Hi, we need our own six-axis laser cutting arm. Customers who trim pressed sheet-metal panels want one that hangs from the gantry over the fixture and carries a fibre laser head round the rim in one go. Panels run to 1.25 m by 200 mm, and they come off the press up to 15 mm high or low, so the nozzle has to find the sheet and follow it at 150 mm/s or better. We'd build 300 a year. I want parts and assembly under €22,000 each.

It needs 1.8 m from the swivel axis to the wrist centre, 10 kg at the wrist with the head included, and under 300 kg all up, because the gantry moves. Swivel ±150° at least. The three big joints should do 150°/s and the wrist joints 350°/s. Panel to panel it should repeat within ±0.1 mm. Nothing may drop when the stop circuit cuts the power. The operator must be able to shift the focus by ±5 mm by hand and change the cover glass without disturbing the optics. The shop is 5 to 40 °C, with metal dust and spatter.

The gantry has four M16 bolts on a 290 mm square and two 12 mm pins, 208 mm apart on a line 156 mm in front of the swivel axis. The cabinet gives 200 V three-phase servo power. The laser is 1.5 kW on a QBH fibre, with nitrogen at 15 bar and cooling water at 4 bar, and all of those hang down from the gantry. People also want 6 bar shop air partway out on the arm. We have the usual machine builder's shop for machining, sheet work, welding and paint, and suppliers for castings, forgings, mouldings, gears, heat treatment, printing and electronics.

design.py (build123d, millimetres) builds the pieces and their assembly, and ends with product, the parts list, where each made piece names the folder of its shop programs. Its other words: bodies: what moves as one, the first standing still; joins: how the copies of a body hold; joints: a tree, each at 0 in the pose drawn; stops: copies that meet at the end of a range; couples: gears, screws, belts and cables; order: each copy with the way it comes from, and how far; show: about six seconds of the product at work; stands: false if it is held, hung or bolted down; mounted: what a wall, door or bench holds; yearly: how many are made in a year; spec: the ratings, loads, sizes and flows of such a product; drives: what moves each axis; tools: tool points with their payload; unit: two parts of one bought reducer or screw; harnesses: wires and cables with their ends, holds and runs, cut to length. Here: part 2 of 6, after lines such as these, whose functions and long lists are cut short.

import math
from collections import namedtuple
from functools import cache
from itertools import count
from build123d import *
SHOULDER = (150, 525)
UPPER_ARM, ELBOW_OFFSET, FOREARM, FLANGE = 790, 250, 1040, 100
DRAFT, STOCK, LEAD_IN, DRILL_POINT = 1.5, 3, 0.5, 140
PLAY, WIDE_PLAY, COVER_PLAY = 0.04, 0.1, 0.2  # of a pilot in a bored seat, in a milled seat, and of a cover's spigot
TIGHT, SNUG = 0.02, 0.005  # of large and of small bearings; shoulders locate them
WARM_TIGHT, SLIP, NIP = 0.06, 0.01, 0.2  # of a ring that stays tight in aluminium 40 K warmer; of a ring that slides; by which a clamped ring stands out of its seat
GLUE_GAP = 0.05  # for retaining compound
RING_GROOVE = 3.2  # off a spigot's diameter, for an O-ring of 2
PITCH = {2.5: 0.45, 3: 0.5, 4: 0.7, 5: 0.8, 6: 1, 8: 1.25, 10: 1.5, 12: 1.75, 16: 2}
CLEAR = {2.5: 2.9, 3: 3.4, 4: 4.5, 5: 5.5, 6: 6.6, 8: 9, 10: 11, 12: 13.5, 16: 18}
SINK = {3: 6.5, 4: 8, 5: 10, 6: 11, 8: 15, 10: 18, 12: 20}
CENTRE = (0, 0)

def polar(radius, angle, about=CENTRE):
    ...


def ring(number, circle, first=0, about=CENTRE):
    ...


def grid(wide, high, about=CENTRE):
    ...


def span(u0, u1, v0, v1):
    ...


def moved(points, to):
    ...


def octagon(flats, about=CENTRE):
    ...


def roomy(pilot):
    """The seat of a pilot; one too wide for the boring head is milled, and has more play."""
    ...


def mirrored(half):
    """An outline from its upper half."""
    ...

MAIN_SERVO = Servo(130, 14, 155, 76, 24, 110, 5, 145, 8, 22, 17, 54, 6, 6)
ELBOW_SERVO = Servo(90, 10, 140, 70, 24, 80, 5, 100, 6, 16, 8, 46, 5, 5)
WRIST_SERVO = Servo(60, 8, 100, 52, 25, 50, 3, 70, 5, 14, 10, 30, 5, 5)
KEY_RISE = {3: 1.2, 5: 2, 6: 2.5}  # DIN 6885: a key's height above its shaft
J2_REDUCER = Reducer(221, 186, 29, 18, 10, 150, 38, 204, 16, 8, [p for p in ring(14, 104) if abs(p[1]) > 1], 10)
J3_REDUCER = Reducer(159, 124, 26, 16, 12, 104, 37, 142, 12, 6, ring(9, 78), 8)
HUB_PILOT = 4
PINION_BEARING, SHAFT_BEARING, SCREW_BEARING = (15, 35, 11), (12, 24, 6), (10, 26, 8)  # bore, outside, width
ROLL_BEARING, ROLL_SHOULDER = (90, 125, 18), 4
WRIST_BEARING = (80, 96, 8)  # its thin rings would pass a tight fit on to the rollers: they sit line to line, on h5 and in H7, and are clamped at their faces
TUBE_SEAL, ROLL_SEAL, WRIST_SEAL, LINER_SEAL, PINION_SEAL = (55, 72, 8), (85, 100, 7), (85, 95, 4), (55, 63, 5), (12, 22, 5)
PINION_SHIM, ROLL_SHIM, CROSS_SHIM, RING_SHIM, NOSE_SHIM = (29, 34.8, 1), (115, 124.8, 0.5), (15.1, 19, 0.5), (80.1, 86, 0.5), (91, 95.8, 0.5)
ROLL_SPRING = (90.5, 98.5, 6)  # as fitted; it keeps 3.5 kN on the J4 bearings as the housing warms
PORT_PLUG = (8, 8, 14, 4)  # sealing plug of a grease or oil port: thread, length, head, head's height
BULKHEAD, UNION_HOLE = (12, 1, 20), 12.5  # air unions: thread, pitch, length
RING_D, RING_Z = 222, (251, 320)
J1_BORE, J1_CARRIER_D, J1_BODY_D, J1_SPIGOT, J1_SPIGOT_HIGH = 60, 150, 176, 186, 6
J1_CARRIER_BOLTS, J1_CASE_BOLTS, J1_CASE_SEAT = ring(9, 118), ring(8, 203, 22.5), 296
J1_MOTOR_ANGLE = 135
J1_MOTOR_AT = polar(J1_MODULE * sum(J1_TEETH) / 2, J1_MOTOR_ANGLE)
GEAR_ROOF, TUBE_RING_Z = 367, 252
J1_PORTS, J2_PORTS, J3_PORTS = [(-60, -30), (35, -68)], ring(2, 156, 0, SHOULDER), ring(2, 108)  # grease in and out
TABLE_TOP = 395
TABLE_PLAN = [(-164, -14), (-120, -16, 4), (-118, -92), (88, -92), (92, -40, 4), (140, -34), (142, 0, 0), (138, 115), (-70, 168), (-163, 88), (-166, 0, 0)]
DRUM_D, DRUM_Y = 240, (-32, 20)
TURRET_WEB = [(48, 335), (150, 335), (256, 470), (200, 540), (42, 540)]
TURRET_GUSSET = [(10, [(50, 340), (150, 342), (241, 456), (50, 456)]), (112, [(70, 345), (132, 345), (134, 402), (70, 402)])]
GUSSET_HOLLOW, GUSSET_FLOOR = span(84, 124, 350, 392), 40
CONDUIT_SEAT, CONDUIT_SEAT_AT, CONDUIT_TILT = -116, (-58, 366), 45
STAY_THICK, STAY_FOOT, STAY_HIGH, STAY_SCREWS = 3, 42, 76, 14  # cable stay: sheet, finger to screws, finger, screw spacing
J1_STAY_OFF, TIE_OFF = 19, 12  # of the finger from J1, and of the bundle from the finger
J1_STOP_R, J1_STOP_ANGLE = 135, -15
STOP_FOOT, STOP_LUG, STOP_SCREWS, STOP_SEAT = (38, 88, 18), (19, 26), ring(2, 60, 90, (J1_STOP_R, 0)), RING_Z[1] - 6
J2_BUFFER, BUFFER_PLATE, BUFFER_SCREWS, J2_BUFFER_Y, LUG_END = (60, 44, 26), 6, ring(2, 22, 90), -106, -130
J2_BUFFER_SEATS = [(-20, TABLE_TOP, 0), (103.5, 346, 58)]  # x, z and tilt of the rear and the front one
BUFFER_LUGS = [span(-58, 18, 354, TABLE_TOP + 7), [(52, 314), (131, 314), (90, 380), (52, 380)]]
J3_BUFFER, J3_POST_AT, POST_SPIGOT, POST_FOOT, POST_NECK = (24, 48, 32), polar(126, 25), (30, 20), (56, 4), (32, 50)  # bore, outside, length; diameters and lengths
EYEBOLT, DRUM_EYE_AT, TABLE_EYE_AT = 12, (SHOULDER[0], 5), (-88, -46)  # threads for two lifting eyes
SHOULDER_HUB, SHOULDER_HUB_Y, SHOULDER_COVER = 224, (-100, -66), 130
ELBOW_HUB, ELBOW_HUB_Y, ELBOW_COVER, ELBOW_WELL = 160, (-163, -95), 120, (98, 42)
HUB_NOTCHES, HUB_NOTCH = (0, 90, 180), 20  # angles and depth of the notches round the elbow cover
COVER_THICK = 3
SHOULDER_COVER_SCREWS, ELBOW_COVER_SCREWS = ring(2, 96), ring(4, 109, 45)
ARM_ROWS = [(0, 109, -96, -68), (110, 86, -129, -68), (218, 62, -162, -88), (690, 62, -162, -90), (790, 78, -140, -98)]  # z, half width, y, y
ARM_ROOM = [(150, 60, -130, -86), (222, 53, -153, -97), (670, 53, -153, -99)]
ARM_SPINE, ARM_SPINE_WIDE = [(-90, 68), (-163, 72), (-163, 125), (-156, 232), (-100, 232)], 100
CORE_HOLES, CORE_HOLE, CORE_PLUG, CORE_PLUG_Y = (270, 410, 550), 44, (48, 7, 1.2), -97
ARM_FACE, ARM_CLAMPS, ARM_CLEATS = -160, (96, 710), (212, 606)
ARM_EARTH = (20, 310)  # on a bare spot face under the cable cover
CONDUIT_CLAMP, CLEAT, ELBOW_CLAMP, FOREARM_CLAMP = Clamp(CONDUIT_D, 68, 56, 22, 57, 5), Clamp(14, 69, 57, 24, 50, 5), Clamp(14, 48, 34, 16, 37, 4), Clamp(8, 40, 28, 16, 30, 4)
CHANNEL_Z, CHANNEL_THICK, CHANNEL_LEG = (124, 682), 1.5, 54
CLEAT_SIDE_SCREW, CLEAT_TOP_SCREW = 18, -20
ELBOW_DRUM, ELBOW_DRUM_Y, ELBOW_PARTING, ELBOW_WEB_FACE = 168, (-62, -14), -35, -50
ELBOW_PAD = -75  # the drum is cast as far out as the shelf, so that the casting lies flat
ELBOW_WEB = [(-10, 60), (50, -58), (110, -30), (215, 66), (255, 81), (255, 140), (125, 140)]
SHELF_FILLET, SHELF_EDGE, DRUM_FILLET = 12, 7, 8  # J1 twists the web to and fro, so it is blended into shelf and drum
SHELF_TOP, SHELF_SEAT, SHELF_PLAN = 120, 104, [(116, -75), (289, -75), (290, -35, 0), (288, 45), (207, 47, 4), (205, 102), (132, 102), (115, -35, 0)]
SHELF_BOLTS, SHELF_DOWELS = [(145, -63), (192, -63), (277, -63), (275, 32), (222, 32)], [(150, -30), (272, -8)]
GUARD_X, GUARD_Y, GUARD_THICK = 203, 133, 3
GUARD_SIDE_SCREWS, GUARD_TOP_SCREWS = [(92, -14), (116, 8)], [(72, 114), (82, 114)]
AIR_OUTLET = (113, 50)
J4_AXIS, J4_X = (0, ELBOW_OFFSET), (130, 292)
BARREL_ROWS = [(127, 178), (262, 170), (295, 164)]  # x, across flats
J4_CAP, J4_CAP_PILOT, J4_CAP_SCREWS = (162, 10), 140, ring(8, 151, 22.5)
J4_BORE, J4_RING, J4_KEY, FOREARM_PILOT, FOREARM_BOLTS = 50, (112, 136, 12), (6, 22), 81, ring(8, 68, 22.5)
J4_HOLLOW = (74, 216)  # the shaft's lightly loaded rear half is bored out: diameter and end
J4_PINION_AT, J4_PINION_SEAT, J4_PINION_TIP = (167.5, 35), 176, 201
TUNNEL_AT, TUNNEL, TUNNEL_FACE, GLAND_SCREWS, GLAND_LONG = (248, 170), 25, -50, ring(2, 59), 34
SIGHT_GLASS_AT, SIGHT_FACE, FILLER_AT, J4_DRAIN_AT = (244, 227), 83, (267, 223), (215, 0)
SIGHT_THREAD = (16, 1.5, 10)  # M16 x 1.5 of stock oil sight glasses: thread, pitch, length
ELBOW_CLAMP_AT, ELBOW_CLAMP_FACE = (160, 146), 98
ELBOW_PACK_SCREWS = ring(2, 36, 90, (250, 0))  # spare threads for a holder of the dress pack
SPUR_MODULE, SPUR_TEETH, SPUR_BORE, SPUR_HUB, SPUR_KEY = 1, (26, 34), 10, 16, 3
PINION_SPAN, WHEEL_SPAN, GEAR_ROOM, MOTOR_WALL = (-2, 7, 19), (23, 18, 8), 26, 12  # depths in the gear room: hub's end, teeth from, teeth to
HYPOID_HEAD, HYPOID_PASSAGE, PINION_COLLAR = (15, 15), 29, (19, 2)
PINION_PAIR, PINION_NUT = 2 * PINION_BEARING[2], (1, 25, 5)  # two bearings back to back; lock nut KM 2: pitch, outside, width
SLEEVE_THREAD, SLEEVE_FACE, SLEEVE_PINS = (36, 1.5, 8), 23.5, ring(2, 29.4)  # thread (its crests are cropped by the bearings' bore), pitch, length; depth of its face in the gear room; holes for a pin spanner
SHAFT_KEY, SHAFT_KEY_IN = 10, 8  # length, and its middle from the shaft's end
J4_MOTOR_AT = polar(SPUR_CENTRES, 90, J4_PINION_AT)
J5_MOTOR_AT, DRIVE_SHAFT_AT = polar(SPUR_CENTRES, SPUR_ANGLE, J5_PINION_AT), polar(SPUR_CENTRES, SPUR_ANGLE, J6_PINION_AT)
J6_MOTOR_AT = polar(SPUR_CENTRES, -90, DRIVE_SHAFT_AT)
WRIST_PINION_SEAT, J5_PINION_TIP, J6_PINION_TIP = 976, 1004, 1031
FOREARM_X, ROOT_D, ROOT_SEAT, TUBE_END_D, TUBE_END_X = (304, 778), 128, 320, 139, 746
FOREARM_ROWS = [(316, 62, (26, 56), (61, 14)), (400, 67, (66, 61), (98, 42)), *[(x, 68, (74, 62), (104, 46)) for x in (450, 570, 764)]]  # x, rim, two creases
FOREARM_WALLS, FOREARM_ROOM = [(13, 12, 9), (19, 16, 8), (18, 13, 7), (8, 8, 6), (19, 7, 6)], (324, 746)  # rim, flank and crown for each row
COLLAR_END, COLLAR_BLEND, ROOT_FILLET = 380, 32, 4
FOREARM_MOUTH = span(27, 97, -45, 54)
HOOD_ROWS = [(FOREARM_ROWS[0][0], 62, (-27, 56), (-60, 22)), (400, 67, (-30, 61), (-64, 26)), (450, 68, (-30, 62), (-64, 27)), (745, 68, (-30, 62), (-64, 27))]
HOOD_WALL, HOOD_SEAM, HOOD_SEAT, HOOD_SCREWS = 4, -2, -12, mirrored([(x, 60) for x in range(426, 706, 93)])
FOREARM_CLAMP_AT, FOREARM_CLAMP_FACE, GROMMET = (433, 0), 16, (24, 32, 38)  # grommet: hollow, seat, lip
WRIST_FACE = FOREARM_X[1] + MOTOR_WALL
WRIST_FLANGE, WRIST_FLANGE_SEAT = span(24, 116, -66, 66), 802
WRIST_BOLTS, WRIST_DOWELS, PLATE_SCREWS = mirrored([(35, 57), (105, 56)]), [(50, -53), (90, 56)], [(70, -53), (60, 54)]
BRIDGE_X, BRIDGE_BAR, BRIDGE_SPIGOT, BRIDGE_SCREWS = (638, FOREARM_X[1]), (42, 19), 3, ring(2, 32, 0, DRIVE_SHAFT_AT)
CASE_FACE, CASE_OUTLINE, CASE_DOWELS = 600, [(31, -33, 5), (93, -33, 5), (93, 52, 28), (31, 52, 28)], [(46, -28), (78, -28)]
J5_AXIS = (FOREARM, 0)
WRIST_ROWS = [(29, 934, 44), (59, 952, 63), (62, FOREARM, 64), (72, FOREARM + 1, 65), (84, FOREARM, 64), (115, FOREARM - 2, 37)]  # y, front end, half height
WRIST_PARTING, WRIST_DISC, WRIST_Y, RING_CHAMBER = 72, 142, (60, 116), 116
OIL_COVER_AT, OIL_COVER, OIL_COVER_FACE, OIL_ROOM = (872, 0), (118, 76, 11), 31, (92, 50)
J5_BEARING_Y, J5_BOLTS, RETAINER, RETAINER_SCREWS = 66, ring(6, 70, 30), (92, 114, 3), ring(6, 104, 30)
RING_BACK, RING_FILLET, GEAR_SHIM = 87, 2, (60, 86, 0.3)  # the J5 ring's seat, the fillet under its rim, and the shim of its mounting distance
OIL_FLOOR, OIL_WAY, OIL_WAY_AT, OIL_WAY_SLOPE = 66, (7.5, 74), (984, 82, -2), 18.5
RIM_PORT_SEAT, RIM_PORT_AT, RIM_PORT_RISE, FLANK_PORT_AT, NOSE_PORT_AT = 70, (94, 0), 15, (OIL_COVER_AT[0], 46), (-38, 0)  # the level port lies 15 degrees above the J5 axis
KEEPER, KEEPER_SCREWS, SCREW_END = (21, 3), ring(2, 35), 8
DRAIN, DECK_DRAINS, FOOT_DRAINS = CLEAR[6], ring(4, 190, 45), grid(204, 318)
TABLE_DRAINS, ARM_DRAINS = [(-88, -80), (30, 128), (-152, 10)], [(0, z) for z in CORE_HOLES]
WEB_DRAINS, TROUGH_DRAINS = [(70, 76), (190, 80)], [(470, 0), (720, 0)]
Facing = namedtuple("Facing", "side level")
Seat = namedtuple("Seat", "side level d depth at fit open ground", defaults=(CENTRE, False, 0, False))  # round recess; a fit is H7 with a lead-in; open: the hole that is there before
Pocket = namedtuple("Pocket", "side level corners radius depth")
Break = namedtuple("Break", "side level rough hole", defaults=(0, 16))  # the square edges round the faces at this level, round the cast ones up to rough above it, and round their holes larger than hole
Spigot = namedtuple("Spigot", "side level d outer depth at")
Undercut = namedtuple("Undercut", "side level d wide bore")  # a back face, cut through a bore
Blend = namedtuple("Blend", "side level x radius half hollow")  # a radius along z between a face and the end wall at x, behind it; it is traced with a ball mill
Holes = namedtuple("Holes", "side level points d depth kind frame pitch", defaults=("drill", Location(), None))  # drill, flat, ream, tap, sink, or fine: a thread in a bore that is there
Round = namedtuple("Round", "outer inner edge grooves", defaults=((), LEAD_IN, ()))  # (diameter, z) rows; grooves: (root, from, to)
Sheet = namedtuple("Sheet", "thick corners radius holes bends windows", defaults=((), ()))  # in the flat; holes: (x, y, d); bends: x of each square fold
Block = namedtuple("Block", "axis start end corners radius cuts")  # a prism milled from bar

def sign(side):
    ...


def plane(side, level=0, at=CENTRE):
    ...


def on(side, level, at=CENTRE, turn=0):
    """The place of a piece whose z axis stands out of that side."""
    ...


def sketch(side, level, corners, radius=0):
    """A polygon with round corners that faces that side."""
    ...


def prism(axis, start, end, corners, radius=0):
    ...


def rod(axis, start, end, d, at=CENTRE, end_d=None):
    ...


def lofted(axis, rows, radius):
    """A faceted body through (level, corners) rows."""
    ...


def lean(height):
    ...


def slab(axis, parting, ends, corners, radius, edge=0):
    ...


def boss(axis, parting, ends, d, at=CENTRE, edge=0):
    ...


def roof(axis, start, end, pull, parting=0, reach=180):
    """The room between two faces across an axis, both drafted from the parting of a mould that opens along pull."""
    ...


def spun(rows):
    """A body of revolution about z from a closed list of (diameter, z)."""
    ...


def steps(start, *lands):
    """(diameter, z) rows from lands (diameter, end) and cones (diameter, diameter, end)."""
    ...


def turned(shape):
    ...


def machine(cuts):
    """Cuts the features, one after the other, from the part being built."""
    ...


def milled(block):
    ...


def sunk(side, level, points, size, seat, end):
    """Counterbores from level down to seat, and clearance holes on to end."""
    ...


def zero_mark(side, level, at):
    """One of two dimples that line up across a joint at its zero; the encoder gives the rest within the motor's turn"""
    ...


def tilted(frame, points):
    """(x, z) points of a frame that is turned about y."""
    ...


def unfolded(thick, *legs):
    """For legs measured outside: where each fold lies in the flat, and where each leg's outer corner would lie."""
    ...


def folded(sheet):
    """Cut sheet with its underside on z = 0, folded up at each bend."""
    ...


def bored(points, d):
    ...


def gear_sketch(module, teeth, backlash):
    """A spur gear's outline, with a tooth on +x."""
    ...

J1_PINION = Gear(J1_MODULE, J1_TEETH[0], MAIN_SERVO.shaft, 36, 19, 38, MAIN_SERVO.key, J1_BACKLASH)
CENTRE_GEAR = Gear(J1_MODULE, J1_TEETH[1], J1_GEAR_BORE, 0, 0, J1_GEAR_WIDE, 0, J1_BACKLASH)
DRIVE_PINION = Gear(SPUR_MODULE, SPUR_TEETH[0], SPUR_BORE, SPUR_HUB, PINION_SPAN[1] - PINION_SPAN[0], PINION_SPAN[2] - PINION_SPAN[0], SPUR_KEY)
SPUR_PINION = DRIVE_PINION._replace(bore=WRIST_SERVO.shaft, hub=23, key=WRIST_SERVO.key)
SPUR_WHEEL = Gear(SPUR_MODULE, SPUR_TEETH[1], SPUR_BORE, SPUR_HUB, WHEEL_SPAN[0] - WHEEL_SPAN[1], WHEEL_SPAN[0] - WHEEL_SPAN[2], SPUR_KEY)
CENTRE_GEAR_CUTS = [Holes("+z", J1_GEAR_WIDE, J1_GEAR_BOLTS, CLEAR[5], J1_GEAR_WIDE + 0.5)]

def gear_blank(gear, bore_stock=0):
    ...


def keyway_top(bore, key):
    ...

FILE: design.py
def spur(gear, cuts=()):
    with BuildPart() as wheel:
        add(turned(gear_blank(gear)))
        extrude(gear_sketch(gear.module, gear.teeth, gear.backlash), gear.end, dir=(0, 0, 1), mode=Mode.INTERSECT)
        if gear.key:
            add(prism("z", 0, gear.end, span(0, keyway_top(gear.bore, gear.key), -gear.key / 2, gear.key / 2)), mode=Mode.SUBTRACT)
        machine(cuts)
    return wheel.part


def make_j1_pinion():
    return spur(J1_PINION)


def make_centre_gear():
    return spur(CENTRE_GEAR, CENTRE_GEAR_CUTS)


def make_spur_pinion():
    return spur(SPUR_PINION)


def make_drive_pinion():
    return spur(DRIVE_PINION)


def make_spur_wheel():
    return spur(SPUR_WHEEL)


# ---------------------------------------------------------------- turret
def motor_seat(side, level, servo, at, turn=0, deep=None, ground=False):
    return [Seat(side, level, servo.pilot if ground else roomy(servo.pilot), servo.pilot_high + 0.5, at, True, ground=ground),
            Holes(side, level, ring(4, servo.circle, 45 + turn, at), servo.screw, deep or 1.75 * servo.screw, "tap")]


def reducer_seat(level, reducer, at):
    return [Seat("-y", level, roomy(reducer.spigot), reducer.spigot_length + 1, at, True),
            Holes("-y", level, ring(reducer.bolts, reducer.circle, 0, at), reducer.screw, 2.5 * reducer.screw + 1, "tap")]


def ports(side, level, points, through, rough=0):
    """Tapped lubricant ports, spot-faced where the casting is rough."""
    d, length, head, _ = PORT_PLUG
    return [*[Holes(side, level + sign(side) * rough, points, head + 2, rough, "flat")] * bool(rough),
            Holes(side, level, points, round(d - PITCH[d], 1), through), Holes(side, level, points, d, (length if through > length + 2 else through) + 2, "tap")]


@cache
def turret_core():
    """The room of the centre gear and its grease"""
    return spun([(0, RING_Z[1] - 8), *steps(RING_Z[1] - 8, (160, 363), (52, TABLE_TOP + 10)), (0, TABLE_TOP + 10)]) + prism("z", 348, 363, span(-140, -50, 14, 56), 10)


@cache
def turret_skin():
    with BuildPart() as skin:
        add(prism("z", RING_Z[1] - 10, TABLE_TOP + 10, TABLE_PLAN, 12))
        add(rod("z", RING_Z[1] - 10, TABLE_TOP + 10, RING_D + 2))
        add(roof("z", RING_Z[1] - 5, TABLE_TOP + 6, "y"), mode=Mode.INTERSECT)
        add(slab("y", 0, [DRUM_Y[0] + 2, DRUM_Y[1] - 2], TURRET_WEB, 12, 4))
        add(lofted("y", TURRET_GUSSET, 8))
        add([slab("y", 0, [LUG_END], corners, 8, 3) for corners in BUFFER_LUGS])
        add(slab("y", 132, [GUSSET_FLOOR], GUSSET_HOLLOW, 10, 4), mode=Mode.SUBTRACT)
        add(boss("y", 0, [DRUM_Y[0] - STOCK, DRUM_Y[1] + STOCK], DRUM_D, SHOULDER, 7))
        add(boss("y", DRUM_Y[0] - STOCK, [DRUM_Y[0] + J2_REDUCER.spigot_length - 2], J2_REDUCER.spigot - 2 * STOCK, SHOULDER, 3), mode=Mode.SUBTRACT)
    return skin.part


J1_STAY_SCREWS = ring(2, STAY_SCREWS, 0, (0, -J1_STAY_OFF - STAY_FOOT))
TURRET_CLAMP_SCREWS = ring(2, CONDUIT_CLAMP.screws, 90 + CONDUIT_TILT, CONDUIT_SEAT_AT)
J2_BUFFERS, DRUM_TOP = [Pos(x, J2_BUFFER_Y, z) * Rot(0, tilt, 0) for x, z, tilt in J2_BUFFER_SEATS], SHOULDER[1] + DRUM_D / 2
TURRET_DRAINS = [Holes("+z", TABLE_TOP + 8, TABLE_DRAINS, DRAIN, 46), Holes("-z", RING_Z[1] - 6, TABLE_DRAINS, DRAIN, 46)]
# The seats of the J1 reducer and motor set the spur pair's centres. Too wide for the boring head, they are ground to H7.
TURRET_CUTS = [
    Facing("-z", RING_Z[1]), Seat("-z", RING_Z[1], J1_SPIGOT, J1_SPIGOT_HIGH + 0.5, fit=True, open=156, ground=True), Seat("-z", RING_Z[1] + J1_SPIGOT_HIGH + 0.5, 168, 35.5, open=156),
    Seat("-z", GEAR_ROOF - 5, 168, 5, open=48), Seat("-z", GEAR_ROOF, *TUBE_SEAL[1:], fit=True, open=48), Seat("-z", GEAR_ROOF + TUBE_SEAL[2], 58, 29, open=48),
    Holes("-z", RING_Z[1], J1_CASE_BOLTS, 8, 19, "tap"),
    Holes("-z", RING_Z[1], ring(2, math.dist(*STOP_SCREWS), J1_STOP_ANGLE + 90, polar(-J1_STOP_R, J1_STOP_ANGLE)), 12, 22, "tap"),
    Pocket("+z", TABLE_TOP + 8, ring(4, 196, 0, J1_MOTOR_AT), 10, 8), Pocket("+z", TABLE_TOP + 8, span(-15, 15, -78, -10), 9, 8),
    Pocket("+z", TABLE_TOP + 8, grid(J2_BUFFER[0] + 22, J2_BUFFER[1] + 12, (J2_BUFFER_SEATS[0][0], J2_BUFFER_Y)), 10, 8),
    *[cut for level, at in ((TABLE_TOP, TABLE_EYE_AT), (DRUM_TOP - 2, DRUM_EYE_AT)) for cut in (Holes("+z", level + 8, [at], 30, 8, "flat"), Holes("+z", level, [at], EYEBOLT, 22, "tap"))],
    *motor_seat("+z", TABLE_TOP, MAIN_SERVO, J1_MOTOR_AT, J1_MOTOR_ANGLE, ground=True), Holes("+z", TABLE_TOP - 5.5, [J1_MOTOR_AT], 50, 59, "flat"),
    Holes("+z", TABLE_TOP, J1_STAY_SCREWS, 4, 10, "tap"), *ports("+z", TABLE_TOP, J1_PORTS, 29, 8),
    Seat("-y", DRUM_Y[0] - STOCK - 1, DRUM_D + 2, STOCK + 1, SHOULDER, open=170), *reducer_seat(DRUM_Y[0], J2_REDUCER, SHOULDER),
    Pocket("-y", LUG_END, tilted(J2_BUFFERS[1], span(-42, 42, 0, 22)), 10, J2_BUFFER[1] + 4),
    Pocket("+y", DRUM_Y[1] + STOCK + 1, grid(MAIN_SERVO.size + 4, MAIN_SERVO.size + 4, SHOULDER), 10, STOCK + 1),
    *motor_seat("+y", DRUM_Y[1], MAIN_SERVO, SHOULDER), Holes("+y", DRUM_Y[1] - 5.5, [SHOULDER], 40, 18, "flat"), *ports("+y", DRUM_Y[1], J2_PORTS, 23, STOCK + 1),
    Pocket("-x", CONDUIT_SEAT - 6, span(-104, -22, 316, 410), 10, 6), Holes("-x", CONDUIT_SEAT, TURRET_CLAMP_SCREWS, 5, 12, "tap"),
]
TURRET_EDGES = [Break("-z", RING_Z[1]), Break("-z", RING_Z[1] + J1_SPIGOT_HIGH + 0.5), Break("+z", TABLE_TOP, 8), Break("+y", DRUM_Y[1], STOCK), Break("-y", LUG_END), Break("-x", CONDUIT_SEAT)]
TURRET_HOLES = [*[Holes("+z", 0, BUFFER_SCREWS, 8, 21, "tap", seat) for seat in J2_BUFFERS], zero_mark("+y", 150, (0, RING_Z[1] + 8)), zero_mark("+x", SHOULDER[0] + DRUM_D / 2 - 1, (DRUM_Y[0] + 8, SHOULDER[1]))]


def make_turret():
    with BuildPart() as turret:
        add(turret_skin())
        add(turret_core(), mode=Mode.SUBTRACT)
        machine(TURRET_DRAINS + TURRET_CUTS + TURRET_HOLES)
    return turret.part


# ---------------------------------------------------------------- upper arm
ELBOW_AT = (0, UPPER_ARM)
ARM_SEATS = [(z, CONDUIT_CLAMP) for z in ARM_CLAMPS] + [(z, CLEAT) for z in ARM_CLEATS]


def arm_section(half, outer, inner):
    return [(0, outer, 0), (half, outer + lean(half)), (half, inner - lean(half)), (0, inner, 0), (-half, inner - lean(half)), (-half, outer + lean(half))]


@cache
def upper_arm_core():
    with BuildPart() as core:
        add(lofted("z", [(z, arm_section(*row)) for z, *row in ARM_ROOM], 6))
        add([rod("y", -110, -80, CORE_HOLE, (0, z)) for z in CORE_HOLES])
    return core.part


@cache
def upper_arm_skin():
    with BuildPart() as skin:
        add(lofted("z", [(z, arm_section(*row)) for z, *row in ARM_ROWS], 9))
        shoulder = spun([(0, -110), (SHOULDER_HUB - 70, -110), (SHOULDER_HUB - 12, -97), (SHOULDER_HUB, -90), (SHOULDER_HUB, -55), (0, -55)])
        add((on("+y", 0) * shoulder) & roof("y", SHOULDER_HUB_Y[0] - 4, SHOULDER_HUB_Y[1] + 5, "x"))
        elbow = spun([(0, -170), (ELBOW_COVER - 4, -170), (ELBOW_HUB, -138), (ELBOW_HUB, -85), (0, -85)])
        add((on("+y", 0, ELBOW_AT) * elbow) & roof("y", ELBOW_HUB_Y[0] - 4, ELBOW_HUB_Y[1] + 4, "x"))
        add(slab("x", 0, [-ARM_SPINE_WIDE / 2, ARM_SPINE_WIDE / 2], ARM_SPINE, 8, 5))
        add([slab("x", 0, [-clamp.wide / 2, clamp.wide / 2], grid(14, clamp.thick + 2, (ARM_FACE, z)), 3) for z, clamp in ARM_SEATS])  # pads of the clamps
        add(prism("y", ARM_FACE - 7, ARM_FACE, grid(CONDUIT_CLAMP.wide, 3, (0, ARM_CLAMPS[0]))))  # the casting rests on this rib until it is milled off
    return skin.part


SHOULDER_SEAT, ELBOW_SEAT = SHOULDER_HUB_Y[0] + 12, ELBOW_HUB_Y[0] + ELBOW_WELL[1]
UPPER_ARM_DRAINS = [Holes("-y", ARM_FACE - 2, ARM_DRAINS, DRAIN, 11)]
UPPER_ARM_CUTS = [
    Facing("+y", SHOULDER_HUB_Y[1]), Seat("+y", SHOULDER_HUB_Y[1], roomy(J2_REDUCER.output), HUB_PILOT, fit=True),
    Seat("+y", ELBOW_HUB_Y[1] + 6, ELBOW_HUB + 8, 6, ELBOW_AT), Seat("+y", ELBOW_HUB_Y[1], roomy(J3_REDUCER.output), HUB_PILOT, ELBOW_AT, True),
    *[Seat("+y", CORE_PLUG_Y + 9, CORE_PLUG[0] + 3 * GLUE_GAP, 13, (0, z), True, CORE_HOLE - 4) for z in CORE_HOLES],
    Seat("-y", ELBOW_HUB_Y[0] - 5, ELBOW_COVER + 14, 5, ELBOW_AT), Seat("-y", ELBOW_HUB_Y[0], *ELBOW_WELL, ELBOW_AT),
    Holes("-y", ELBOW_SEAT, moved(J3_REDUCER.hub_bolts, ELBOW_AT), CLEAR[8], 23), Holes("-y", ELBOW_HUB_Y[0], moved(ELBOW_COVER_SCREWS, ELBOW_AT), 4, 10, "tap"),
    Seat("-y", SHOULDER_HUB_Y[0] - 20, SHOULDER_COVER + 3, 20), *sunk("-y", SHOULDER_HUB_Y[0], J2_REDUCER.hub_bolts, 10, SHOULDER_SEAT, SHOULDER_HUB_Y[1] - HUB_PILOT),
    Holes("-y", SHOULDER_HUB_Y[0], SHOULDER_COVER_SCREWS + [CENTRE], 10, 16, "tap"),
    *[Pocket("-y", ARM_FACE - 7, grid(clamp.wide + 14, clamp.thick + 4, (0, z)), 7, 7) for z, clamp in ARM_SEATS],
    Holes("-y", ARM_FACE, [p for z, clamp in ARM_SEATS for p in ring(2, clamp.screws, 0, (0, z))], 5, 14, "tap"),
    Holes("-y", ARM_FACE - STOCK, [ARM_EARTH], 16, STOCK, "flat"), Holes("-y", ARM_FACE, [ARM_EARTH], 5, 10, "tap"),
    *[Pocket("-y", ELBOW_HUB_Y[0], ring(4, 34, 45, polar(ELBOW_COVER / 2 + 14, angle, ELBOW_AT)), 7, HUB_NOTCH) for angle in HUB_NOTCHES],
]
UPPER_ARM_EDGES = [Break("+y", SHOULDER_HUB_Y[1]), Break("+y", ELBOW_HUB_Y[1], 7), Break("-y", SHOULDER_HUB_Y[0], 4), Break("-y", ARM_FACE, STOCK)]
UPPER_ARM_HOLES = [zero_mark("+x", SHOULDER_HUB / 2, (SHOULDER_HUB_Y[1] - 6, 0)), zero_mark("-x", -ELBOW_HUB / 2, (ELBOW_HUB_Y[1] - 6, UPPER_ARM))]


def make_upper_arm():
    with BuildPart() as arm:
        add(upper_arm_skin())
        add(upper_arm_core(), mode=Mode.SUBTRACT)
        machine(UPPER_ARM_DRAINS + UPPER_ARM_CUTS + UPPER_ARM_HOLES)
    return arm.part


SHOULDER_DISC = Sheet(COVER_THICK, None, SHOULDER_COVER / 2, bored(SHOULDER_COVER_SCREWS + [CENTRE], CLEAR[10]))
ELBOW_DISC = Sheet(COVER_THICK, None, ELBOW_COVER / 2, bored(ELBOW_COVER_SCREWS, CLEAR[4]))


def make_shoulder_cover():
    with BuildPart() as cover:
        add(folded(SHOULDER_DISC))
    return cover.part


def make_elbow_cover():
    with BuildPart() as cover:
        add(folded(ELBOW_DISC))
    return cover.part


CHANNEL_WIDE, CHANNEL_TOP = CLEAT.wide + 2 * CHANNEL_THICK, ARM_FACE - CLEAT.high - CHANNEL_THICK
CHANNEL_FOLDS, CHANNEL_STARTS = unfolded(CHANNEL_THICK, CHANNEL_LEG, CHANNEL_WIDE, CHANNEL_LEG)
CHANNEL_SCREWS_Z = [z + 7 for z in ARM_CLEATS]
CABLE_COVER = Sheet(CHANNEL_THICK, span(0, CHANNEL_STARTS[2] + CHANNEL_LEG, *CHANNEL_Z), 8,
                    [(x, z, 7) for z in CHANNEL_SCREWS_Z for x in (CHANNEL_TOP + CHANNEL_LEG - ARM_FACE + CLEAT_SIDE_SCREW, CHANNEL_STARTS[1] + CHANNEL_WIDE / 2 - CLEAT_TOP_SCREW)], CHANNEL_FOLDS)


def make_cable_cover():
    with BuildPart() as cover:
        add(folded(CABLE_COVER))
    return cover.part


# ---------------------------------------------------------------- elbow
def elbow_bracket(side, web_face):
    """Shelf and web on one side of the parting."""
    with BuildPart() as bracket:
        add(prism("z", 90, 150, SHELF_PLAN, 8) & roof("z", SHELF_SEAT - 3, 160, "y", ELBOW_PARTING))
        split(bisect_by=plane(side, ELBOW_PARTING))
        fillet(bracket.faces().sort_by(Axis.Z)[0].edges().sort_by(Axis(on(side, 0)))[1:], SHELF_EDGE)
        add(slab("y", ELBOW_PARTING, [web_face], ELBOW_WEB, 8, 4))
        fillet(bracket.edges(Select.NEW), SHELF_FILLET)
    return bracket.part


@cache
def elbow_casing_skin():
    with BuildPart() as skin:
        add([elbow_bracket("-y", ELBOW_WEB_FACE - 2), elbow_bracket("+y", ELBOW_DRUM_Y[1] + 2)])
        add(roof("z", -ELBOW_DRUM, SHELF_TOP + 6, "y", ELBOW_PARTING), mode=Mode.INTERSECT)
        add(boss("y", ELBOW_PARTING, [ELBOW_PAD, ELBOW_DRUM_Y[1] + STOCK], ELBOW_DRUM, edge=6))
        fillet(skin.edges(Select.NEW).filter_by_position(Axis.Y, ELBOW_PAD, ELBOW_PARTING), DRUM_FILLET)
        add(boss("y", ELBOW_PAD, [ELBOW_DRUM_Y[0] + J3_REDUCER.spigot_length - 2], J3_REDUCER.spigot - 2 * STOCK, edge=3), mode=Mode.SUBTRACT)
    return skin.part


J4_MOTOR_FACE = SHELF_TOP - MOTOR_WALL
J4_MOTOR_SEAT = moved(span(-58, 43, -38, 38), J4_MOTOR_AT)  # it runs out through both flanks of the shelf
ELBOW_CASING_DRAINS = [Holes("-y", ELBOW_WEB_FACE - 2, WEB_DRAINS, DRAIN, 41)]

ELBOW_CASING_CUTS = [
    Pocket("+y", ELBOW_DRUM_Y[1] + STOCK + 1, span(-95, 215, -95, 50), 10, STOCK + 1), *motor_seat("+y", ELBOW_DRUM_Y[1], ELBOW_SERVO, CENTRE, deep=13),
    Holes("+y", ELBOW_DRUM_Y[1] - 5.5, [CENTRE], 32, 17, "flat"), Holes("+y", ELBOW_DRUM_Y[1], GUARD_SIDE_SCREWS, 5, 12, "tap"), *ports("+y", ELBOW_DRUM_Y[1], J3_PORTS, 22),
    Seat("-y", ELBOW_PAD, ELBOW_DRUM + 4, ELBOW_DRUM_Y[0] - ELBOW_PAD, open=110), *reducer_seat(ELBOW_DRUM_Y[0], J3_REDUCER, CENTRE),
    Seat("-y", ELBOW_WEB_FACE - 3, POST_FOOT[0] + 2, 3, J3_POST_AT), Seat("-y", ELBOW_WEB_FACE, POST_SPIGOT[0], POST_SPIGOT[1] + 0.5, J3_POST_AT, True),
    Holes("+y", ELBOW_DRUM_Y[1] + STOCK, [J3_POST_AT], 24, STOCK, "flat"), Holes("+y", ELBOW_DRUM_Y[1], [J3_POST_AT], CLEAR[12], 16),
    Facing("+z", SHELF_TOP), Holes("+z", SHELF_TOP, SHELF_BOLTS, CLEAR[8], 21), Holes("+z", SHELF_TOP, SHELF_DOWELS, 6, 10, "ream"),
    Holes("+z", SHELF_TOP, [J4_MOTOR_AT], 30, 20, "flat"), Holes("+z", SHELF_TOP, ring(4, WRIST_SERVO.circle, 45, J4_MOTOR_AT), 5, 14, "tap"),
    Pocket("-z", J4_MOTOR_FACE - 8, J4_MOTOR_SEAT, 10, 8), Seat("-z", J4_MOTOR_FACE, WRIST_SERVO.pilot, WRIST_SERVO.pilot_high + 0.5, J4_MOTOR_AT, True, 30),
    Holes("-z", SHELF_SEAT - 8, SHELF_BOLTS, SINK[8], 8, "flat"),
    Pocket("+x", GUARD_X + 5, span(60, 112, 92, 132), 7, 5), Holes("+x", GUARD_X, GUARD_TOP_SCREWS, 4, 7, "tap"),
]
ELBOW_CASING_EDGES = [Break("+y", ELBOW_DRUM_Y[1], STOCK), Break("-y", ELBOW_DRUM_Y[0]), Break("-y", ELBOW_WEB_FACE, 2), Break("+z", SHELF_TOP), Break("-z", J4_MOTOR_FACE, 8)]
ELBOW_CASING_HOLES = [zero_mark("-x", 0.5 - ELBOW_DRUM / 2, (ELBOW_DRUM_Y[0] + 6, 0))]


def make_elbow_casing():
    with BuildPart() as casing:
        add(elbow_casing_skin())
        machine(ELBOW_CASING_DRAINS + ELBOW_CASING_CUTS + ELBOW_CASING_HOLES)
    return casing.part


GUARD_REAR, GUARD_FOOT, GUARD_WING = 80, -66, 120
GUARD_FOLDS, (_, GUARD_FRONT, GUARD_FAR) = unfolded(GUARD_THICK, GUARD_X + GUARD_THICK - GUARD_REAR, GUARD_Y - ELBOW_DRUM_Y[1], GUARD_WING)
GUARD_MIDDLE = GUARD_FRONT - ELBOW_DRUM_Y[1]
GUARD_OUTLINE = [(6, GUARD_FOOT), (GUARD_FAR + 50, GUARD_FOOT), (GUARD_FAR + GUARD_WING, 0), (GUARD_FAR + GUARD_WING, 76), (GUARD_MIDDLE + 114, 76), (GUARD_MIDDLE + 114, 119),
                 (GUARD_MIDDLE + 66, 119), (GUARD_MIDDLE + 66, 96), (GUARD_MIDDLE + 48, 96), (GUARD_MIDDLE + 4, 8), (84, 8), (60, -8), (40, 22), (0, -8)]
MOTOR_GUARD = Sheet(GUARD_THICK, [(x, -z) for x, z in GUARD_OUTLINE], 3,
                    [(x - GUARD_REAR, -z, 6) for x, z in GUARD_SIDE_SCREWS] + [(GUARD_MIDDLE + y, -z, 5) for y, z in GUARD_TOP_SCREWS]
                    + [(GUARD_MIDDLE + AIR_OUTLET[0], -AIR_OUTLET[1], UNION_HOLE)], GUARD_FOLDS)


def make_motor_guard():
    with BuildPart() as guard:
        add(folded(MOTOR_GUARD))
    return guard.part


@cache
def j4_housing_core():
    """The oil bath"""
    rows = steps(J4_X[0] - STOCK, (J4_CAP_PILOT - 6, 212), (J4_CAP_PILOT - 6, 116, 224), (116, J4_X[1] + STOCK))
    return on("+x", 0, J4_AXIS) * spun([(0, rows[0][1]), *rows, (0, rows[-1][1])]) + prism("x", 152, 212, span(-44, 52, 182, 215), 8)


@cache
def j4_housing_skin():
    rear = BARREL_ROWS[0][0]
    with BuildPart() as skin:
        add(lofted("x", [(x, octagon(flats, J4_AXIS)) for x, flats in BARREL_ROWS], 12))
        add(slab("x", rear, [286], span(-56, 62, SHELF_TOP + 6, 215), 12, 5))  # neck
        add(slab("x", rear, [290], span(-78, 52, SHELF_TOP - 6, SHELF_TOP + 27), 9, 3))  # foot
        add(slab("x", rear, [202], span(0, ELBOW_CLAMP_FACE + 4, SHELF_TOP - 5, 174), 9, 5))  # gear room
        add(slab("x", 296, [228], span(-28, 36, 148, 168), 6, 3), mode=Mode.SUBTRACT)  # hollow in the neck
    return skin.part


def pinion_bore(side, face, at, seat, through):
    """Behind a gear room: the bore into which a hypoid pinion's bearings slide, the way for its head, and the thread of its sleeve."""
    floor, shoulder, (d, pitch, length) = face + GEAR_ROOM, seat + PINION_SHIM[2], SLEEVE_THREAD
    return [Seat(side, floor, PINION_BEARING[1], shoulder - floor, at, True), Holes(side, shoulder, [at], HYPOID_PASSAGE, through - shoulder, "flat"),
            Holes(side, floor, [at], d, length - 0.5, "fine", pitch=pitch)]


def pinion_sleeve(seat, *lands):
    """It screws in behind a pinion's bearings and clamps them on their shim; z = 0 is the face of the gear room"""
    (d, pitch, length), end = SLEEVE_THREAD, seat - PINION_PAIR
    return Round(steps(SLEEVE_FACE, (d, SLEEVE_FACE + length), (d, PINION_BEARING[1] - PLAY, SLEEVE_FACE + length + 1), (PINION_BEARING[1] - PLAY, end)), steps(SLEEVE_FACE, *lands[:-1], (lands[-1], end)), 0.3,
                 [(d - 1.6 * pitch, SLEEVE_FACE + length, SLEEVE_FACE + length + 2 * pitch)])


TAIL_SEAL = SLEEVE_FACE + SHAFT_BEARING[2] + 1
J4_SLEEVE = pinion_sleeve(J4_PINION_SEAT - SHELF_TOP, (PINION_SEAL[1], SLEEVE_FACE + PINION_SEAL[2]), HYPOID_PASSAGE)
WRIST_SLEEVE = pinion_sleeve(WRIST_PINION_SEAT - WRIST_FACE, (SHAFT_BEARING[1] - 2 * SNUG, SLEEVE_FACE + SHAFT_BEARING[2]), (PINION_SEAL[1], TAIL_SEAL + PINION_SEAL[2]), 19)
WRIST_SLEEVE_BORES = [Holes("+z", WRIST_SLEEVE.outer[-1][1], [CENTRE], HYPOID_PASSAGE, WRIST_SLEEVE.outer[-1][1] - TAIL_SEAL - PINION_SEAL[2] - 2, "flat")]
SLEEVE_CUTS = [Holes("-z", SLEEVE_FACE, SLEEVE_PINS, 3, 3)]


def make_j4_sleeve():
    with BuildPart() as part:
        add(turned(J4_SLEEVE))
        machine(SLEEVE_CUTS)
    return part.part


def make_wrist_sleeve():
    with BuildPart() as part:
        add(turned(WRIST_SLEEVE))
        machine(WRIST_SLEEVE_BORES + SLEEVE_CUTS)
    return part.part


J4_HOUSING_CUTS = [
    Facing("-z", SHELF_TOP), Pocket("-z", SHELF_TOP, span(J4_PINION_AT[0] - 24, J4_PINION_AT[0] + 24, J4_PINION_AT[1] - 22, J4_MOTOR_AT[1] + 17), 14, GEAR_ROOM),
    *pinion_bore("-z", SHELF_TOP, J4_PINION_AT, J4_PINION_SEAT, J4_PINION_TIP + 3),
    Holes("-z", SHELF_TOP, SHELF_BOLTS, 8, 16, "tap"), Holes("-z", SHELF_TOP, SHELF_DOWELS, 6, 11, "ream"),
    Facing("-x", J4_X[0]), Seat("-x", J4_X[0], roomy(J4_CAP_PILOT), 48, J4_AXIS, True, 130), Holes("-x", J4_X[0], moved(J4_CAP_SCREWS, J4_AXIS), 5, 13, "tap"),
    Facing("+x", J4_X[1]), Seat("+x", J4_X[1], roomy(J4_CAP_PILOT), ROLL_BEARING[2] + 1, J4_AXIS, True, 112), Holes("+x", J4_X[1], moved(J4_CAP_SCREWS, J4_AXIS), 5, 13, "tap"),
    Pocket("+x", J4_X[1], span(TUNNEL_FACE - 44, TUNNEL_FACE, 142, 204), 9.5, 81),
    Pocket("-z", SHELF_TOP, span(115, 215, ELBOW_CLAMP_FACE, ELBOW_CLAMP_FACE + 24), 10, 55), Pocket("+x", J4_X[1], span(SIGHT_FACE, SIGHT_FACE + 24, 200, 300), 10, 64),
    *ports("+z", ELBOW_OFFSET + SIGHT_FACE, [J4_DRAIN_AT], 26, 7), zero_mark("+z", ELBOW_OFFSET + SIGHT_FACE, (J4_X[1] - 5, 0)),
    Holes("+z", ELBOW_OFFSET + SIGHT_FACE + 7, ELBOW_PACK_SCREWS, 16, 7, "flat"), Holes("+z", ELBOW_OFFSET + SIGHT_FACE, ELBOW_PACK_SCREWS, 8, 14, "tap"),
]
J4_HOUSING_EDGES = [Break("-z", SHELF_TOP), Break("-x", J4_X[0]), Break("+x", J4_X[1]), Break("+z", ELBOW_OFFSET + SIGHT_FACE, 7)]
J4_HOUSING_HOLES = [Holes("-y", TUNNEL_FACE, [TUNNEL_AT], TUNNEL, 116), Holes("-y", TUNNEL_FACE, moved(GLAND_SCREWS, TUNNEL_AT), 5, 12, "tap"),
                    Holes("+y", SIGHT_FACE, [SIGHT_GLASS_AT], SIGHT_THREAD[0], 36, "tap", pitch=SIGHT_THREAD[1]), *ports("+y", SIGHT_FACE, [FILLER_AT], 36),
                    Holes("+y", ELBOW_CLAMP_FACE, ring(2, ELBOW_CLAMP.screws, 90, ELBOW_CLAMP_AT), 4, 10, "tap")]


def make_j4_housing():
    with BuildPart() as housing:
        add(j4_housing_skin())
        add(j4_housing_core(), mode=Mode.SUBTRACT)
        machine(J4_HOUSING_CUTS + J4_HOUSING_HOLES)
    return housing.part


J4_CAP_SHOULDER, J4_CAP_END = J4_CAP[1] - ROLL_SHIM[2], J4_CAP[1] + ROLL_BEARING[2]
J4_CAP_SHAPE = Round(steps(0, J4_CAP, (J4_CAP_PILOT - PLAY, J4_CAP_END)), steps(0, (ROLL_SEAL[1], ROLL_SEAL[2]), (92, J4_CAP_SHOULDER - 1), (114, J4_CAP_SHOULDER), (ROLL_BEARING[1] - WARM_TIGHT, J4_CAP_END)),
                     grooves=[(J4_CAP_PILOT - RING_GROOVE, 15, 18)])
J4_CAP_SEAT = 5
J4_CAP_CUTS = [Holes("-z", 0, J4_CAP_SCREWS, 9, J4_CAP_SEAT, "flat"), Holes("-z", J4_CAP_SEAT, J4_CAP_SCREWS, CLEAR[5], 5.5)]


def make_j4_cap():
    with BuildPart() as cap:
        add(turned(J4_CAP_SHAPE))
        machine(J4_CAP_CUTS)
    return cap.part


J4_RING_X, J4_SPRING_X = J4_X[0] + ROLL_BEARING[2], J4_X[1] - ROLL_BEARING[2] - ROLL_SPRING[2]
J4_SHOULDER, J4_SHAFT_END = J4_RING_X + J4_KEY[1] + 4, FOREARM_X[0] + HUB_PILOT
J4_SHAFT = Round(steps(J4_X[0] - J4_CAP[1] + 0.5, (ROLL_SEAL[0], J4_X[0]), (ROLL_BEARING[0] + TIGHT, J4_SHOULDER), (98, J4_SPRING_X),
                       (ROLL_BEARING[0] - SLIP, J4_X[1]), (ROLL_SEAL[0], FOREARM_X[0] - 0.5), (FOREARM_PILOT - WIDE_PLAY, J4_SHAFT_END)),
                 steps(J4_X[0] - J4_CAP[1] + 0.5, J4_HOLLOW, (J4_BORE, J4_SHAFT_END)), 1)
J4_KEY_X, J4_KEY_DEEP = (J4_RING_X + J4_SHOULDER) / 2, J4_KEY[0] - KEY_RISE[J4_KEY[0]]
J4_SHAFT_CUTS = [Holes("+z", J4_SHAFT_END, FOREARM_BOLTS, 8, 16, "tap"), Pocket("+x", ROLL_BEARING[0] / 2, grid(*J4_KEY, (0, J4_KEY_X)), J4_KEY[0] / 2, J4_KEY_DEEP)]


def make_j4_shaft():
    with BuildPart() as shaft:
        add(turned(J4_SHAFT))
        machine(J4_SHAFT_CUTS)
    return shaft.part


# ---------------------------------------------------------------- forearm
def creases(row, flank, crown):
    """The two creases of a row, behind walls of these thicknesses."""
    *_, (y1, z1), (y2, z2) = row
    way = math.copysign(1, y2)
    return [(y1 + way * (flank - crown * 4 / 3), z1 - flank), (y2 - way * crown, z2 - crown / 2)]


def trough(rows, seam, wall=0):
    """The faceted half of the forearm's tube, or with a wall the room in it; the rim runs on to the seam."""
    return lofted("x", [(row[0], mirrored([(seam, row[1] - wall, 0), *creases(row, wall, wall)])) for row in rows], 12 - wall)


FOREARM_PARTING, HOOD_PARTING, HOOD_START = HOOD_SEAM - STOCK, HOOD_SEAM + 2 * STOCK, COLLAR_END + 0.5
HOOD_TOP = HOOD_ROWS[-1][-1][0] - 1
BUTT_DEEP = HOOD_SEAM - COLLAR_BLEND - HOOD_TOP  # of the milled ends with which collar and cover meet


@cache
def forearm_room():
    """The room in the whole tube, rounded where it meets the root"""
    sections = [(row[0], mirrored([*creases(hood, *walls)[::-1], (FOREARM_PARTING, row[1] - rim, 30), *creases(row, *walls)]))
                for row, hood, (rim, *walls) in zip(FOREARM_ROWS, [*HOOD_ROWS, HOOD_ROWS[-1]], FOREARM_WALLS)]
    (start, end), root = FOREARM_ROOM, sections[0][1]
    with BuildPart() as room:
        extrude(sketch("+x", start, root, 6), ROOT_FILLET + 1)
        fillet(room.faces().sort_by(Axis.X)[0].edges(), ROOT_FILLET)
        add(lofted("x", [(start + ROOT_FILLET + 1, root), *sections[1:]], 6) & roof("x", FOREARM_X[0], end, "y", FOREARM_PARTING))
    return room.part


@cache
def forearm_core():
    """The room of the wrist motors, with lugs for the cover and a rib for the cable clamp"""
    with BuildPart() as core:
        add(forearm_room())
        add([rod("y", FOREARM_PARTING, 100, 12, at, 15) for at in HOOD_SCREWS], mode=Mode.SUBTRACT)
        add(lofted("y", [(FOREARM_CLAMP_FACE - 2, grid(12, 44, FOREARM_CLAMP_AT)), (104, grid(12, 50, FOREARM_CLAMP_AT))], 5), mode=Mode.SUBTRACT)
    return core.part


@cache
def forearm_skin():
    parting = FOREARM_PARTING
    with BuildPart() as skin:
        add(trough(FOREARM_ROWS, parting))
        mouth = COLLAR_END + STOCK  # the collar's end is cast with draft, and with a slope as stock for the radius
        add(trough(HOOD_ROWS, parting) & prism("z", -90, 90, [(FOREARM_X[0], parting), (mouth + COLLAR_BLEND / 2, parting), (mouth, HOOD_SEAM - COLLAR_BLEND), (mouth - 1.3, -80), (FOREARM_X[0], -80)]))
        add(rod("x", FOREARM_X[0] - 8, FOREARM_ROOM[0] + 4, ROOT_D) & roof("x", FOREARM_X[0] - 4, FOREARM_ROOM[0], "y", parting))
        end = spun([(0, TUBE_END_X - 4), *steps(TUBE_END_X - 4, (TUBE_END_D, TUBE_END_X + 14), (TUBE_END_D, 50, FOREARM_X[1] + 4)), (0, FOREARM_X[1] + 4)])
        add((on("+x", 0) * end) & roof("x", TUBE_END_X, FOREARM_X[1] + 3, "y", parting))
        flange = mirrored([(parting, 67, 0), (WRIST_FLANGE[1][0], 63)])
        add(prism("x", TUBE_END_X, FOREARM_X[1] + 8, flange, 8) & roof("x", TUBE_END_X + 13, FOREARM_X[1] + 5, "y", parting))
        add(boss("y", 100, [WRIST_FLANGE[1][0]], 22, TROUGH_DRAINS[0], 2))  # a foot on which the casting lies level
    return skin.part


FOREARM_DRAINS = [Holes("+y", WRIST_FLANGE[1][0], TROUGH_DRAINS, DRAIN, 19)]
FOREARM_CUTS = [
    Pocket("-y", HOOD_SEAM - STOCK - 1, span(COLLAR_END + COLLAR_BLEND, FOREARM_ROOM[1] - 0.5, -82, 82), 10, STOCK + 1), Holes("-y", HOOD_SEAM, HOOD_SCREWS, 5, 13, "tap"),
    Pocket("-y", HOOD_TOP, span(COLLAR_END, COLLAR_END + 24, -82, 82), 10, BUTT_DEEP), Blend("-y", HOOD_SEAM, COLLAR_END, COLLAR_BLEND, 78, True),
    Pocket("-y", FOREARM_CLAMP_FACE - 3, grid(26, 58, FOREARM_CLAMP_AT), 10, 3), Holes("-y", FOREARM_CLAMP_FACE, ring(2, FOREARM_CLAMP.screws, 90, FOREARM_CLAMP_AT), 4, 10, "tap"),
    Facing("-x", FOREARM_X[0]), Seat("-x", FOREARM_X[0], FOREARM_PILOT, HUB_PILOT, fit=True), Seat("-x", J4_SHAFT_END, J4_BORE, 22),
    Holes("-x", J4_SHAFT_END, FOREARM_BOLTS, CLEAR[8], 14), Undercut("-x", ROOT_SEAT, 84, 8, J4_BORE),
    Facing("+x", FOREARM_X[1]), Pocket("+x", FOREARM_X[1], [(*c, r) for c, r in zip(FOREARM_MOUTH, (7, 7, 26, 26))], 7, 38),
    Holes("+x", FOREARM_X[1], [CENTRE], GROMMET[1], 35, "flat"), Holes("+x", FOREARM_X[1], WRIST_BOLTS, 6, 13, "tap"), Holes("+x", FOREARM_X[1], WRIST_DOWELS, 5, 9, "ream"),
    Holes("+x", FOREARM_X[1], WRIST_BOLTS[1:3], 6 - PITCH[6], 19),  # the outer two go right through the flange
]
FOREARM_EDGES = [Break("-y", HOOD_SEAM), Break("-y", FOREARM_CLAMP_FACE), Break("-x", FOREARM_X[0]), Break("-x", J4_SHAFT_END), Break("+x", FOREARM_X[1])]
FOREARM_HOLES = [zero_mark("+z", ROOT_D / 2, (FOREARM_X[0] + 5, 0))]


def make_forearm():
    with BuildPart() as forearm:
        add(forearm_skin())
        add(forearm_core(), mode=Mode.SUBTRACT)
        machine(FOREARM_DRAINS + FOREARM_CUTS + FOREARM_HOLES)
    return forearm.part


@cache
def forearm_cover_skin(wall=0):
    return trough(HOOD_ROWS, HOOD_PARTING, wall) & roof("x", HOOD_START - STOCK - 0.5, HOOD_ROWS[-1][0], "y", HOOD_PARTING + 1)


@cache
def forearm_cover_core():
    return forearm_cover_skin(HOOD_WALL).cut(*[rod("y", HOOD_PARTING + 2, -70, 18, at) for at in HOOD_SCREWS])


FOREARM_COVER_CUTS = [Facing("+y", HOOD_SEAM), Holes("-y", -48, HOOD_SCREWS, 13, 48 + HOOD_SEAT, "flat"), Holes("+y", HOOD_SEAM, HOOD_SCREWS, CLEAR[5], 11),
                      Pocket("-y", HOOD_TOP, span(HOOD_START - 24, HOOD_START, -82, 82), 10, BUTT_DEEP + 2), Blend("+y", HOOD_SEAM, HOOD_START, COLLAR_BLEND, 78, False)]
FOREARM_COVER_EDGES = [Break("+y", HOOD_SEAM)]


def make_forearm_cover():
    with BuildPart() as cover:
        add(forearm_cover_skin())
        add(forearm_cover_core(), mode=Mode.SUBTRACT)
        machine(FOREARM_COVER_CUTS)
    return cover.part


SHAFT_SEAT = BRIDGE_SPIGOT + SHAFT_BEARING[2]
MOTOR_PLATE = Block("x", FOREARM_X[1], WRIST_FACE, WRIST_FLANGE, 8, [
    *motor_seat("-x", FOREARM_X[1], WRIST_SERVO, J5_MOTOR_AT, deep=14), Holes("-x", FOREARM_X[1] + 3.5, [J5_MOTOR_AT], 30, 9, "flat"),
    Seat("-x", FOREARM_X[1], SHAFT_BEARING[1], SHAFT_SEAT, DRIVE_SHAFT_AT, True), Holes("-x", FOREARM_X[1] + SHAFT_SEAT, [DRIVE_SHAFT_AT], 20, 3.5, "flat"),
    Holes("-x", FOREARM_X[1], WRIST_BOLTS, CLEAR[6], 12.5), Holes("-x", FOREARM_X[1], BRIDGE_SCREWS, CLEAR[4], 12.5),
    Holes("-x", FOREARM_X[1], WRIST_DOWELS, 5, 13, "ream"), *sunk("-x", FOREARM_X[1], PLATE_SCREWS, 4, FOREARM_X[1] + 5, WRIST_FACE)])
MOTOR_BRIDGE = Block("z", DRIVE_SHAFT_AT[1] - BRIDGE_BAR[1] / 2, DRIVE_SHAFT_AT[1] + BRIDGE_BAR[1] / 2,
                     span(BRIDGE_X[0] - BRIDGE_SPIGOT, BRIDGE_X[1] + BRIDGE_SPIGOT, DRIVE_SHAFT_AT[0] - BRIDGE_BAR[0] / 2, DRIVE_SHAFT_AT[0] + BRIDGE_BAR[0] / 2), 0, [
    cut for side, x in zip(("-x", "+x"), BRIDGE_X) for cut in (
        Spigot(side, x + sign(side) * BRIDGE_SPIGOT, SHAFT_BEARING[1] - PLAY, 50, BRIDGE_SPIGOT, DRIVE_SHAFT_AT),
        Holes(side, x + sign(side) * BRIDGE_SPIGOT, [DRIVE_SHAFT_AT], 16, 74), Holes(side, x, BRIDGE_SCREWS, 4, 10, "tap"))])
J6_GEAR_CASE = Block("x", CASE_FACE, BRIDGE_X[0], CASE_OUTLINE, 5, [
    Pocket("-x", CASE_FACE, span(DRIVE_SHAFT_AT[0] - 20.5, DRIVE_SHAFT_AT[0] + 20.5, J6_MOTOR_AT[1] - 17, DRIVE_SHAFT_AT[1] + 20.5), 20, GEAR_ROOM),
    Holes("-x", CASE_FACE + GEAR_ROOM, [DRIVE_SHAFT_AT], 20, 12.5, "flat"), Holes("-x", CASE_FACE, ring(4, WRIST_SERVO.circle, 45, J6_MOTOR_AT), 5, 12, "tap"),
    Holes("-x", CASE_FACE, CASE_DOWELS, 4, 8, "ream"),
    Seat("+x", BRIDGE_X[0], SHAFT_BEARING[1], SHAFT_SEAT, DRIVE_SHAFT_AT, True), Holes("+x", BRIDGE_X[0], BRIDGE_SCREWS, CLEAR[4], 12.5)])
J6_MOTOR_PLATE = Block("x", CASE_FACE - MOTOR_WALL, CASE_FACE, CASE_OUTLINE, 5, [
    Seat("-x", CASE_FACE - MOTOR_WALL, WRIST_SERVO.pilot, 3.5, J6_MOTOR_AT, True), Holes("-x", CASE_FACE - MOTOR_WALL + 3.5, [J6_MOTOR_AT], 30, 9, "flat"),
    Holes("-x", CASE_FACE - MOTOR_WALL, ring(4, WRIST_SERVO.circle, 45, J6_MOTOR_AT), CLEAR[5], 12.5), Holes("-x", CASE_FACE - MOTOR_WALL, CASE_DOWELS, 4, 13, "ream")])


def make_motor_plate():
    return milled(MOTOR_PLATE)


def make_motor_bridge():
    """Carries the J6 motor behind that of J5, and encloses the drive shaft"""
    return milled(MOTOR_BRIDGE)


def make_j6_gear_case():
    return milled(J6_GEAR_CASE)


def make_j6_motor_plate():
    return milled(J6_MOTOR_PLATE)


DRIVE_SHAFT_X = (CASE_FACE + WHEEL_SPAN[2] + 0.5, WRIST_FACE + PINION_SPAN[2] - 0.5)
DRIVE_SHAFT_KEYS = (DRIVE_SHAFT_X[0] + SHAFT_KEY_IN, DRIVE_SHAFT_X[1] - SHAFT_KEY_IN)
DRIVE_SHAFT = Round(steps(DRIVE_SHAFT_X[0], (SPUR_BORE - 0.02, CASE_FACE + WHEEL_SPAN[0]), (SHAFT_BEARING[0] + SNUG, BRIDGE_X[0] - BRIDGE_SPIGOT), (14, BRIDGE_X[1] + BRIDGE_SPIGOT),
                          (SHAFT_BEARING[0] + SNUG, WRIST_FACE + PINION_SPAN[0]), (SPUR_BORE - 0.02, DRIVE_SHAFT_X[1])), edge=0.3)
KEY_FLOOR = SPUR_BORE / 2 + KEY_RISE[SPUR_KEY] - SPUR_KEY
DRIVE_SHAFT_ENDS = [Holes(side, z, [CENTRE], 4, 11, "tap") for side, z in zip(("-z", "+z"), DRIVE_SHAFT_X)]
DRIVE_SHAFT_CUTS = [Pocket("+x", SPUR_BORE / 2, grid(SPUR_KEY, SHAFT_KEY, (0, z)), SPUR_KEY / 2, SPUR_BORE / 2 - KEY_FLOOR) for z in DRIVE_SHAFT_KEYS]


def make_drive_shaft():
    with BuildPart() as shaft:
        add(turned(DRIVE_SHAFT))
        machine(DRIVE_SHAFT_ENDS + DRIVE_SHAFT_CUTS)
    return shaft.part


BEARING_KEEPER = Sheet(KEEPER[1], [(25.5, 0, 5), (0, 20, 15), (-25.5, 0, 5), (0, -20, 15)], 0, [(0, 0, KEEPER[0]), *bored(KEEPER_SCREWS, CLEAR[5])])


def make_bearing_keeper():
    with BuildPart() as keeper:
        add(folded(BEARING_KEEPER))
    return keeper.part


# ---------------------------------------------------------------- wrist
@cache
def wrist_housing_skin():
    with BuildPart() as skin:
        add(lofted("y", [(y, span(WRIST_FACE + 4, front, -half, half)) for y, front, half in WRIST_ROWS], 6))
        (inner, low), (outer, _), (_, high), _ = WRIST_FLANGE
        add(slab("y", WRIST_PARTING, [inner, outer], span(WRIST_FACE - 4, WRIST_FLANGE_SEAT + 6, low - 1, high + 1), 5, 3))
        add(boss("y", WRIST_PARTING, [WRIST_Y[0] - 2, WRIST_Y[1] + STOCK], WRIST_DISC + 2, J5_AXIS, 3))
        add(slab("y", WRIST_ROWS[0][0], [OIL_FLOOR], grid(*OIL_ROOM, OIL_COVER_AT), 12, 4), mode=Mode.SUBTRACT)
    return skin.part


J5_BEARING_END = J5_BEARING_Y + WRIST_BEARING[2]
CHAMBER_FLOOR, HUB_FACE = J5_BEARING_END - NIP, J5_BEARING_END + RING_SHIM[2]  # the bearing's shim is picked to stand 0.02 at most over the hub's face
J5_RING_Y = HUB_FACE + GEAR_SHIM[2]
RIM_PORT = Pos(FOREARM, 0, 0) * Rot(0, RIM_PORT_RISE, 0)
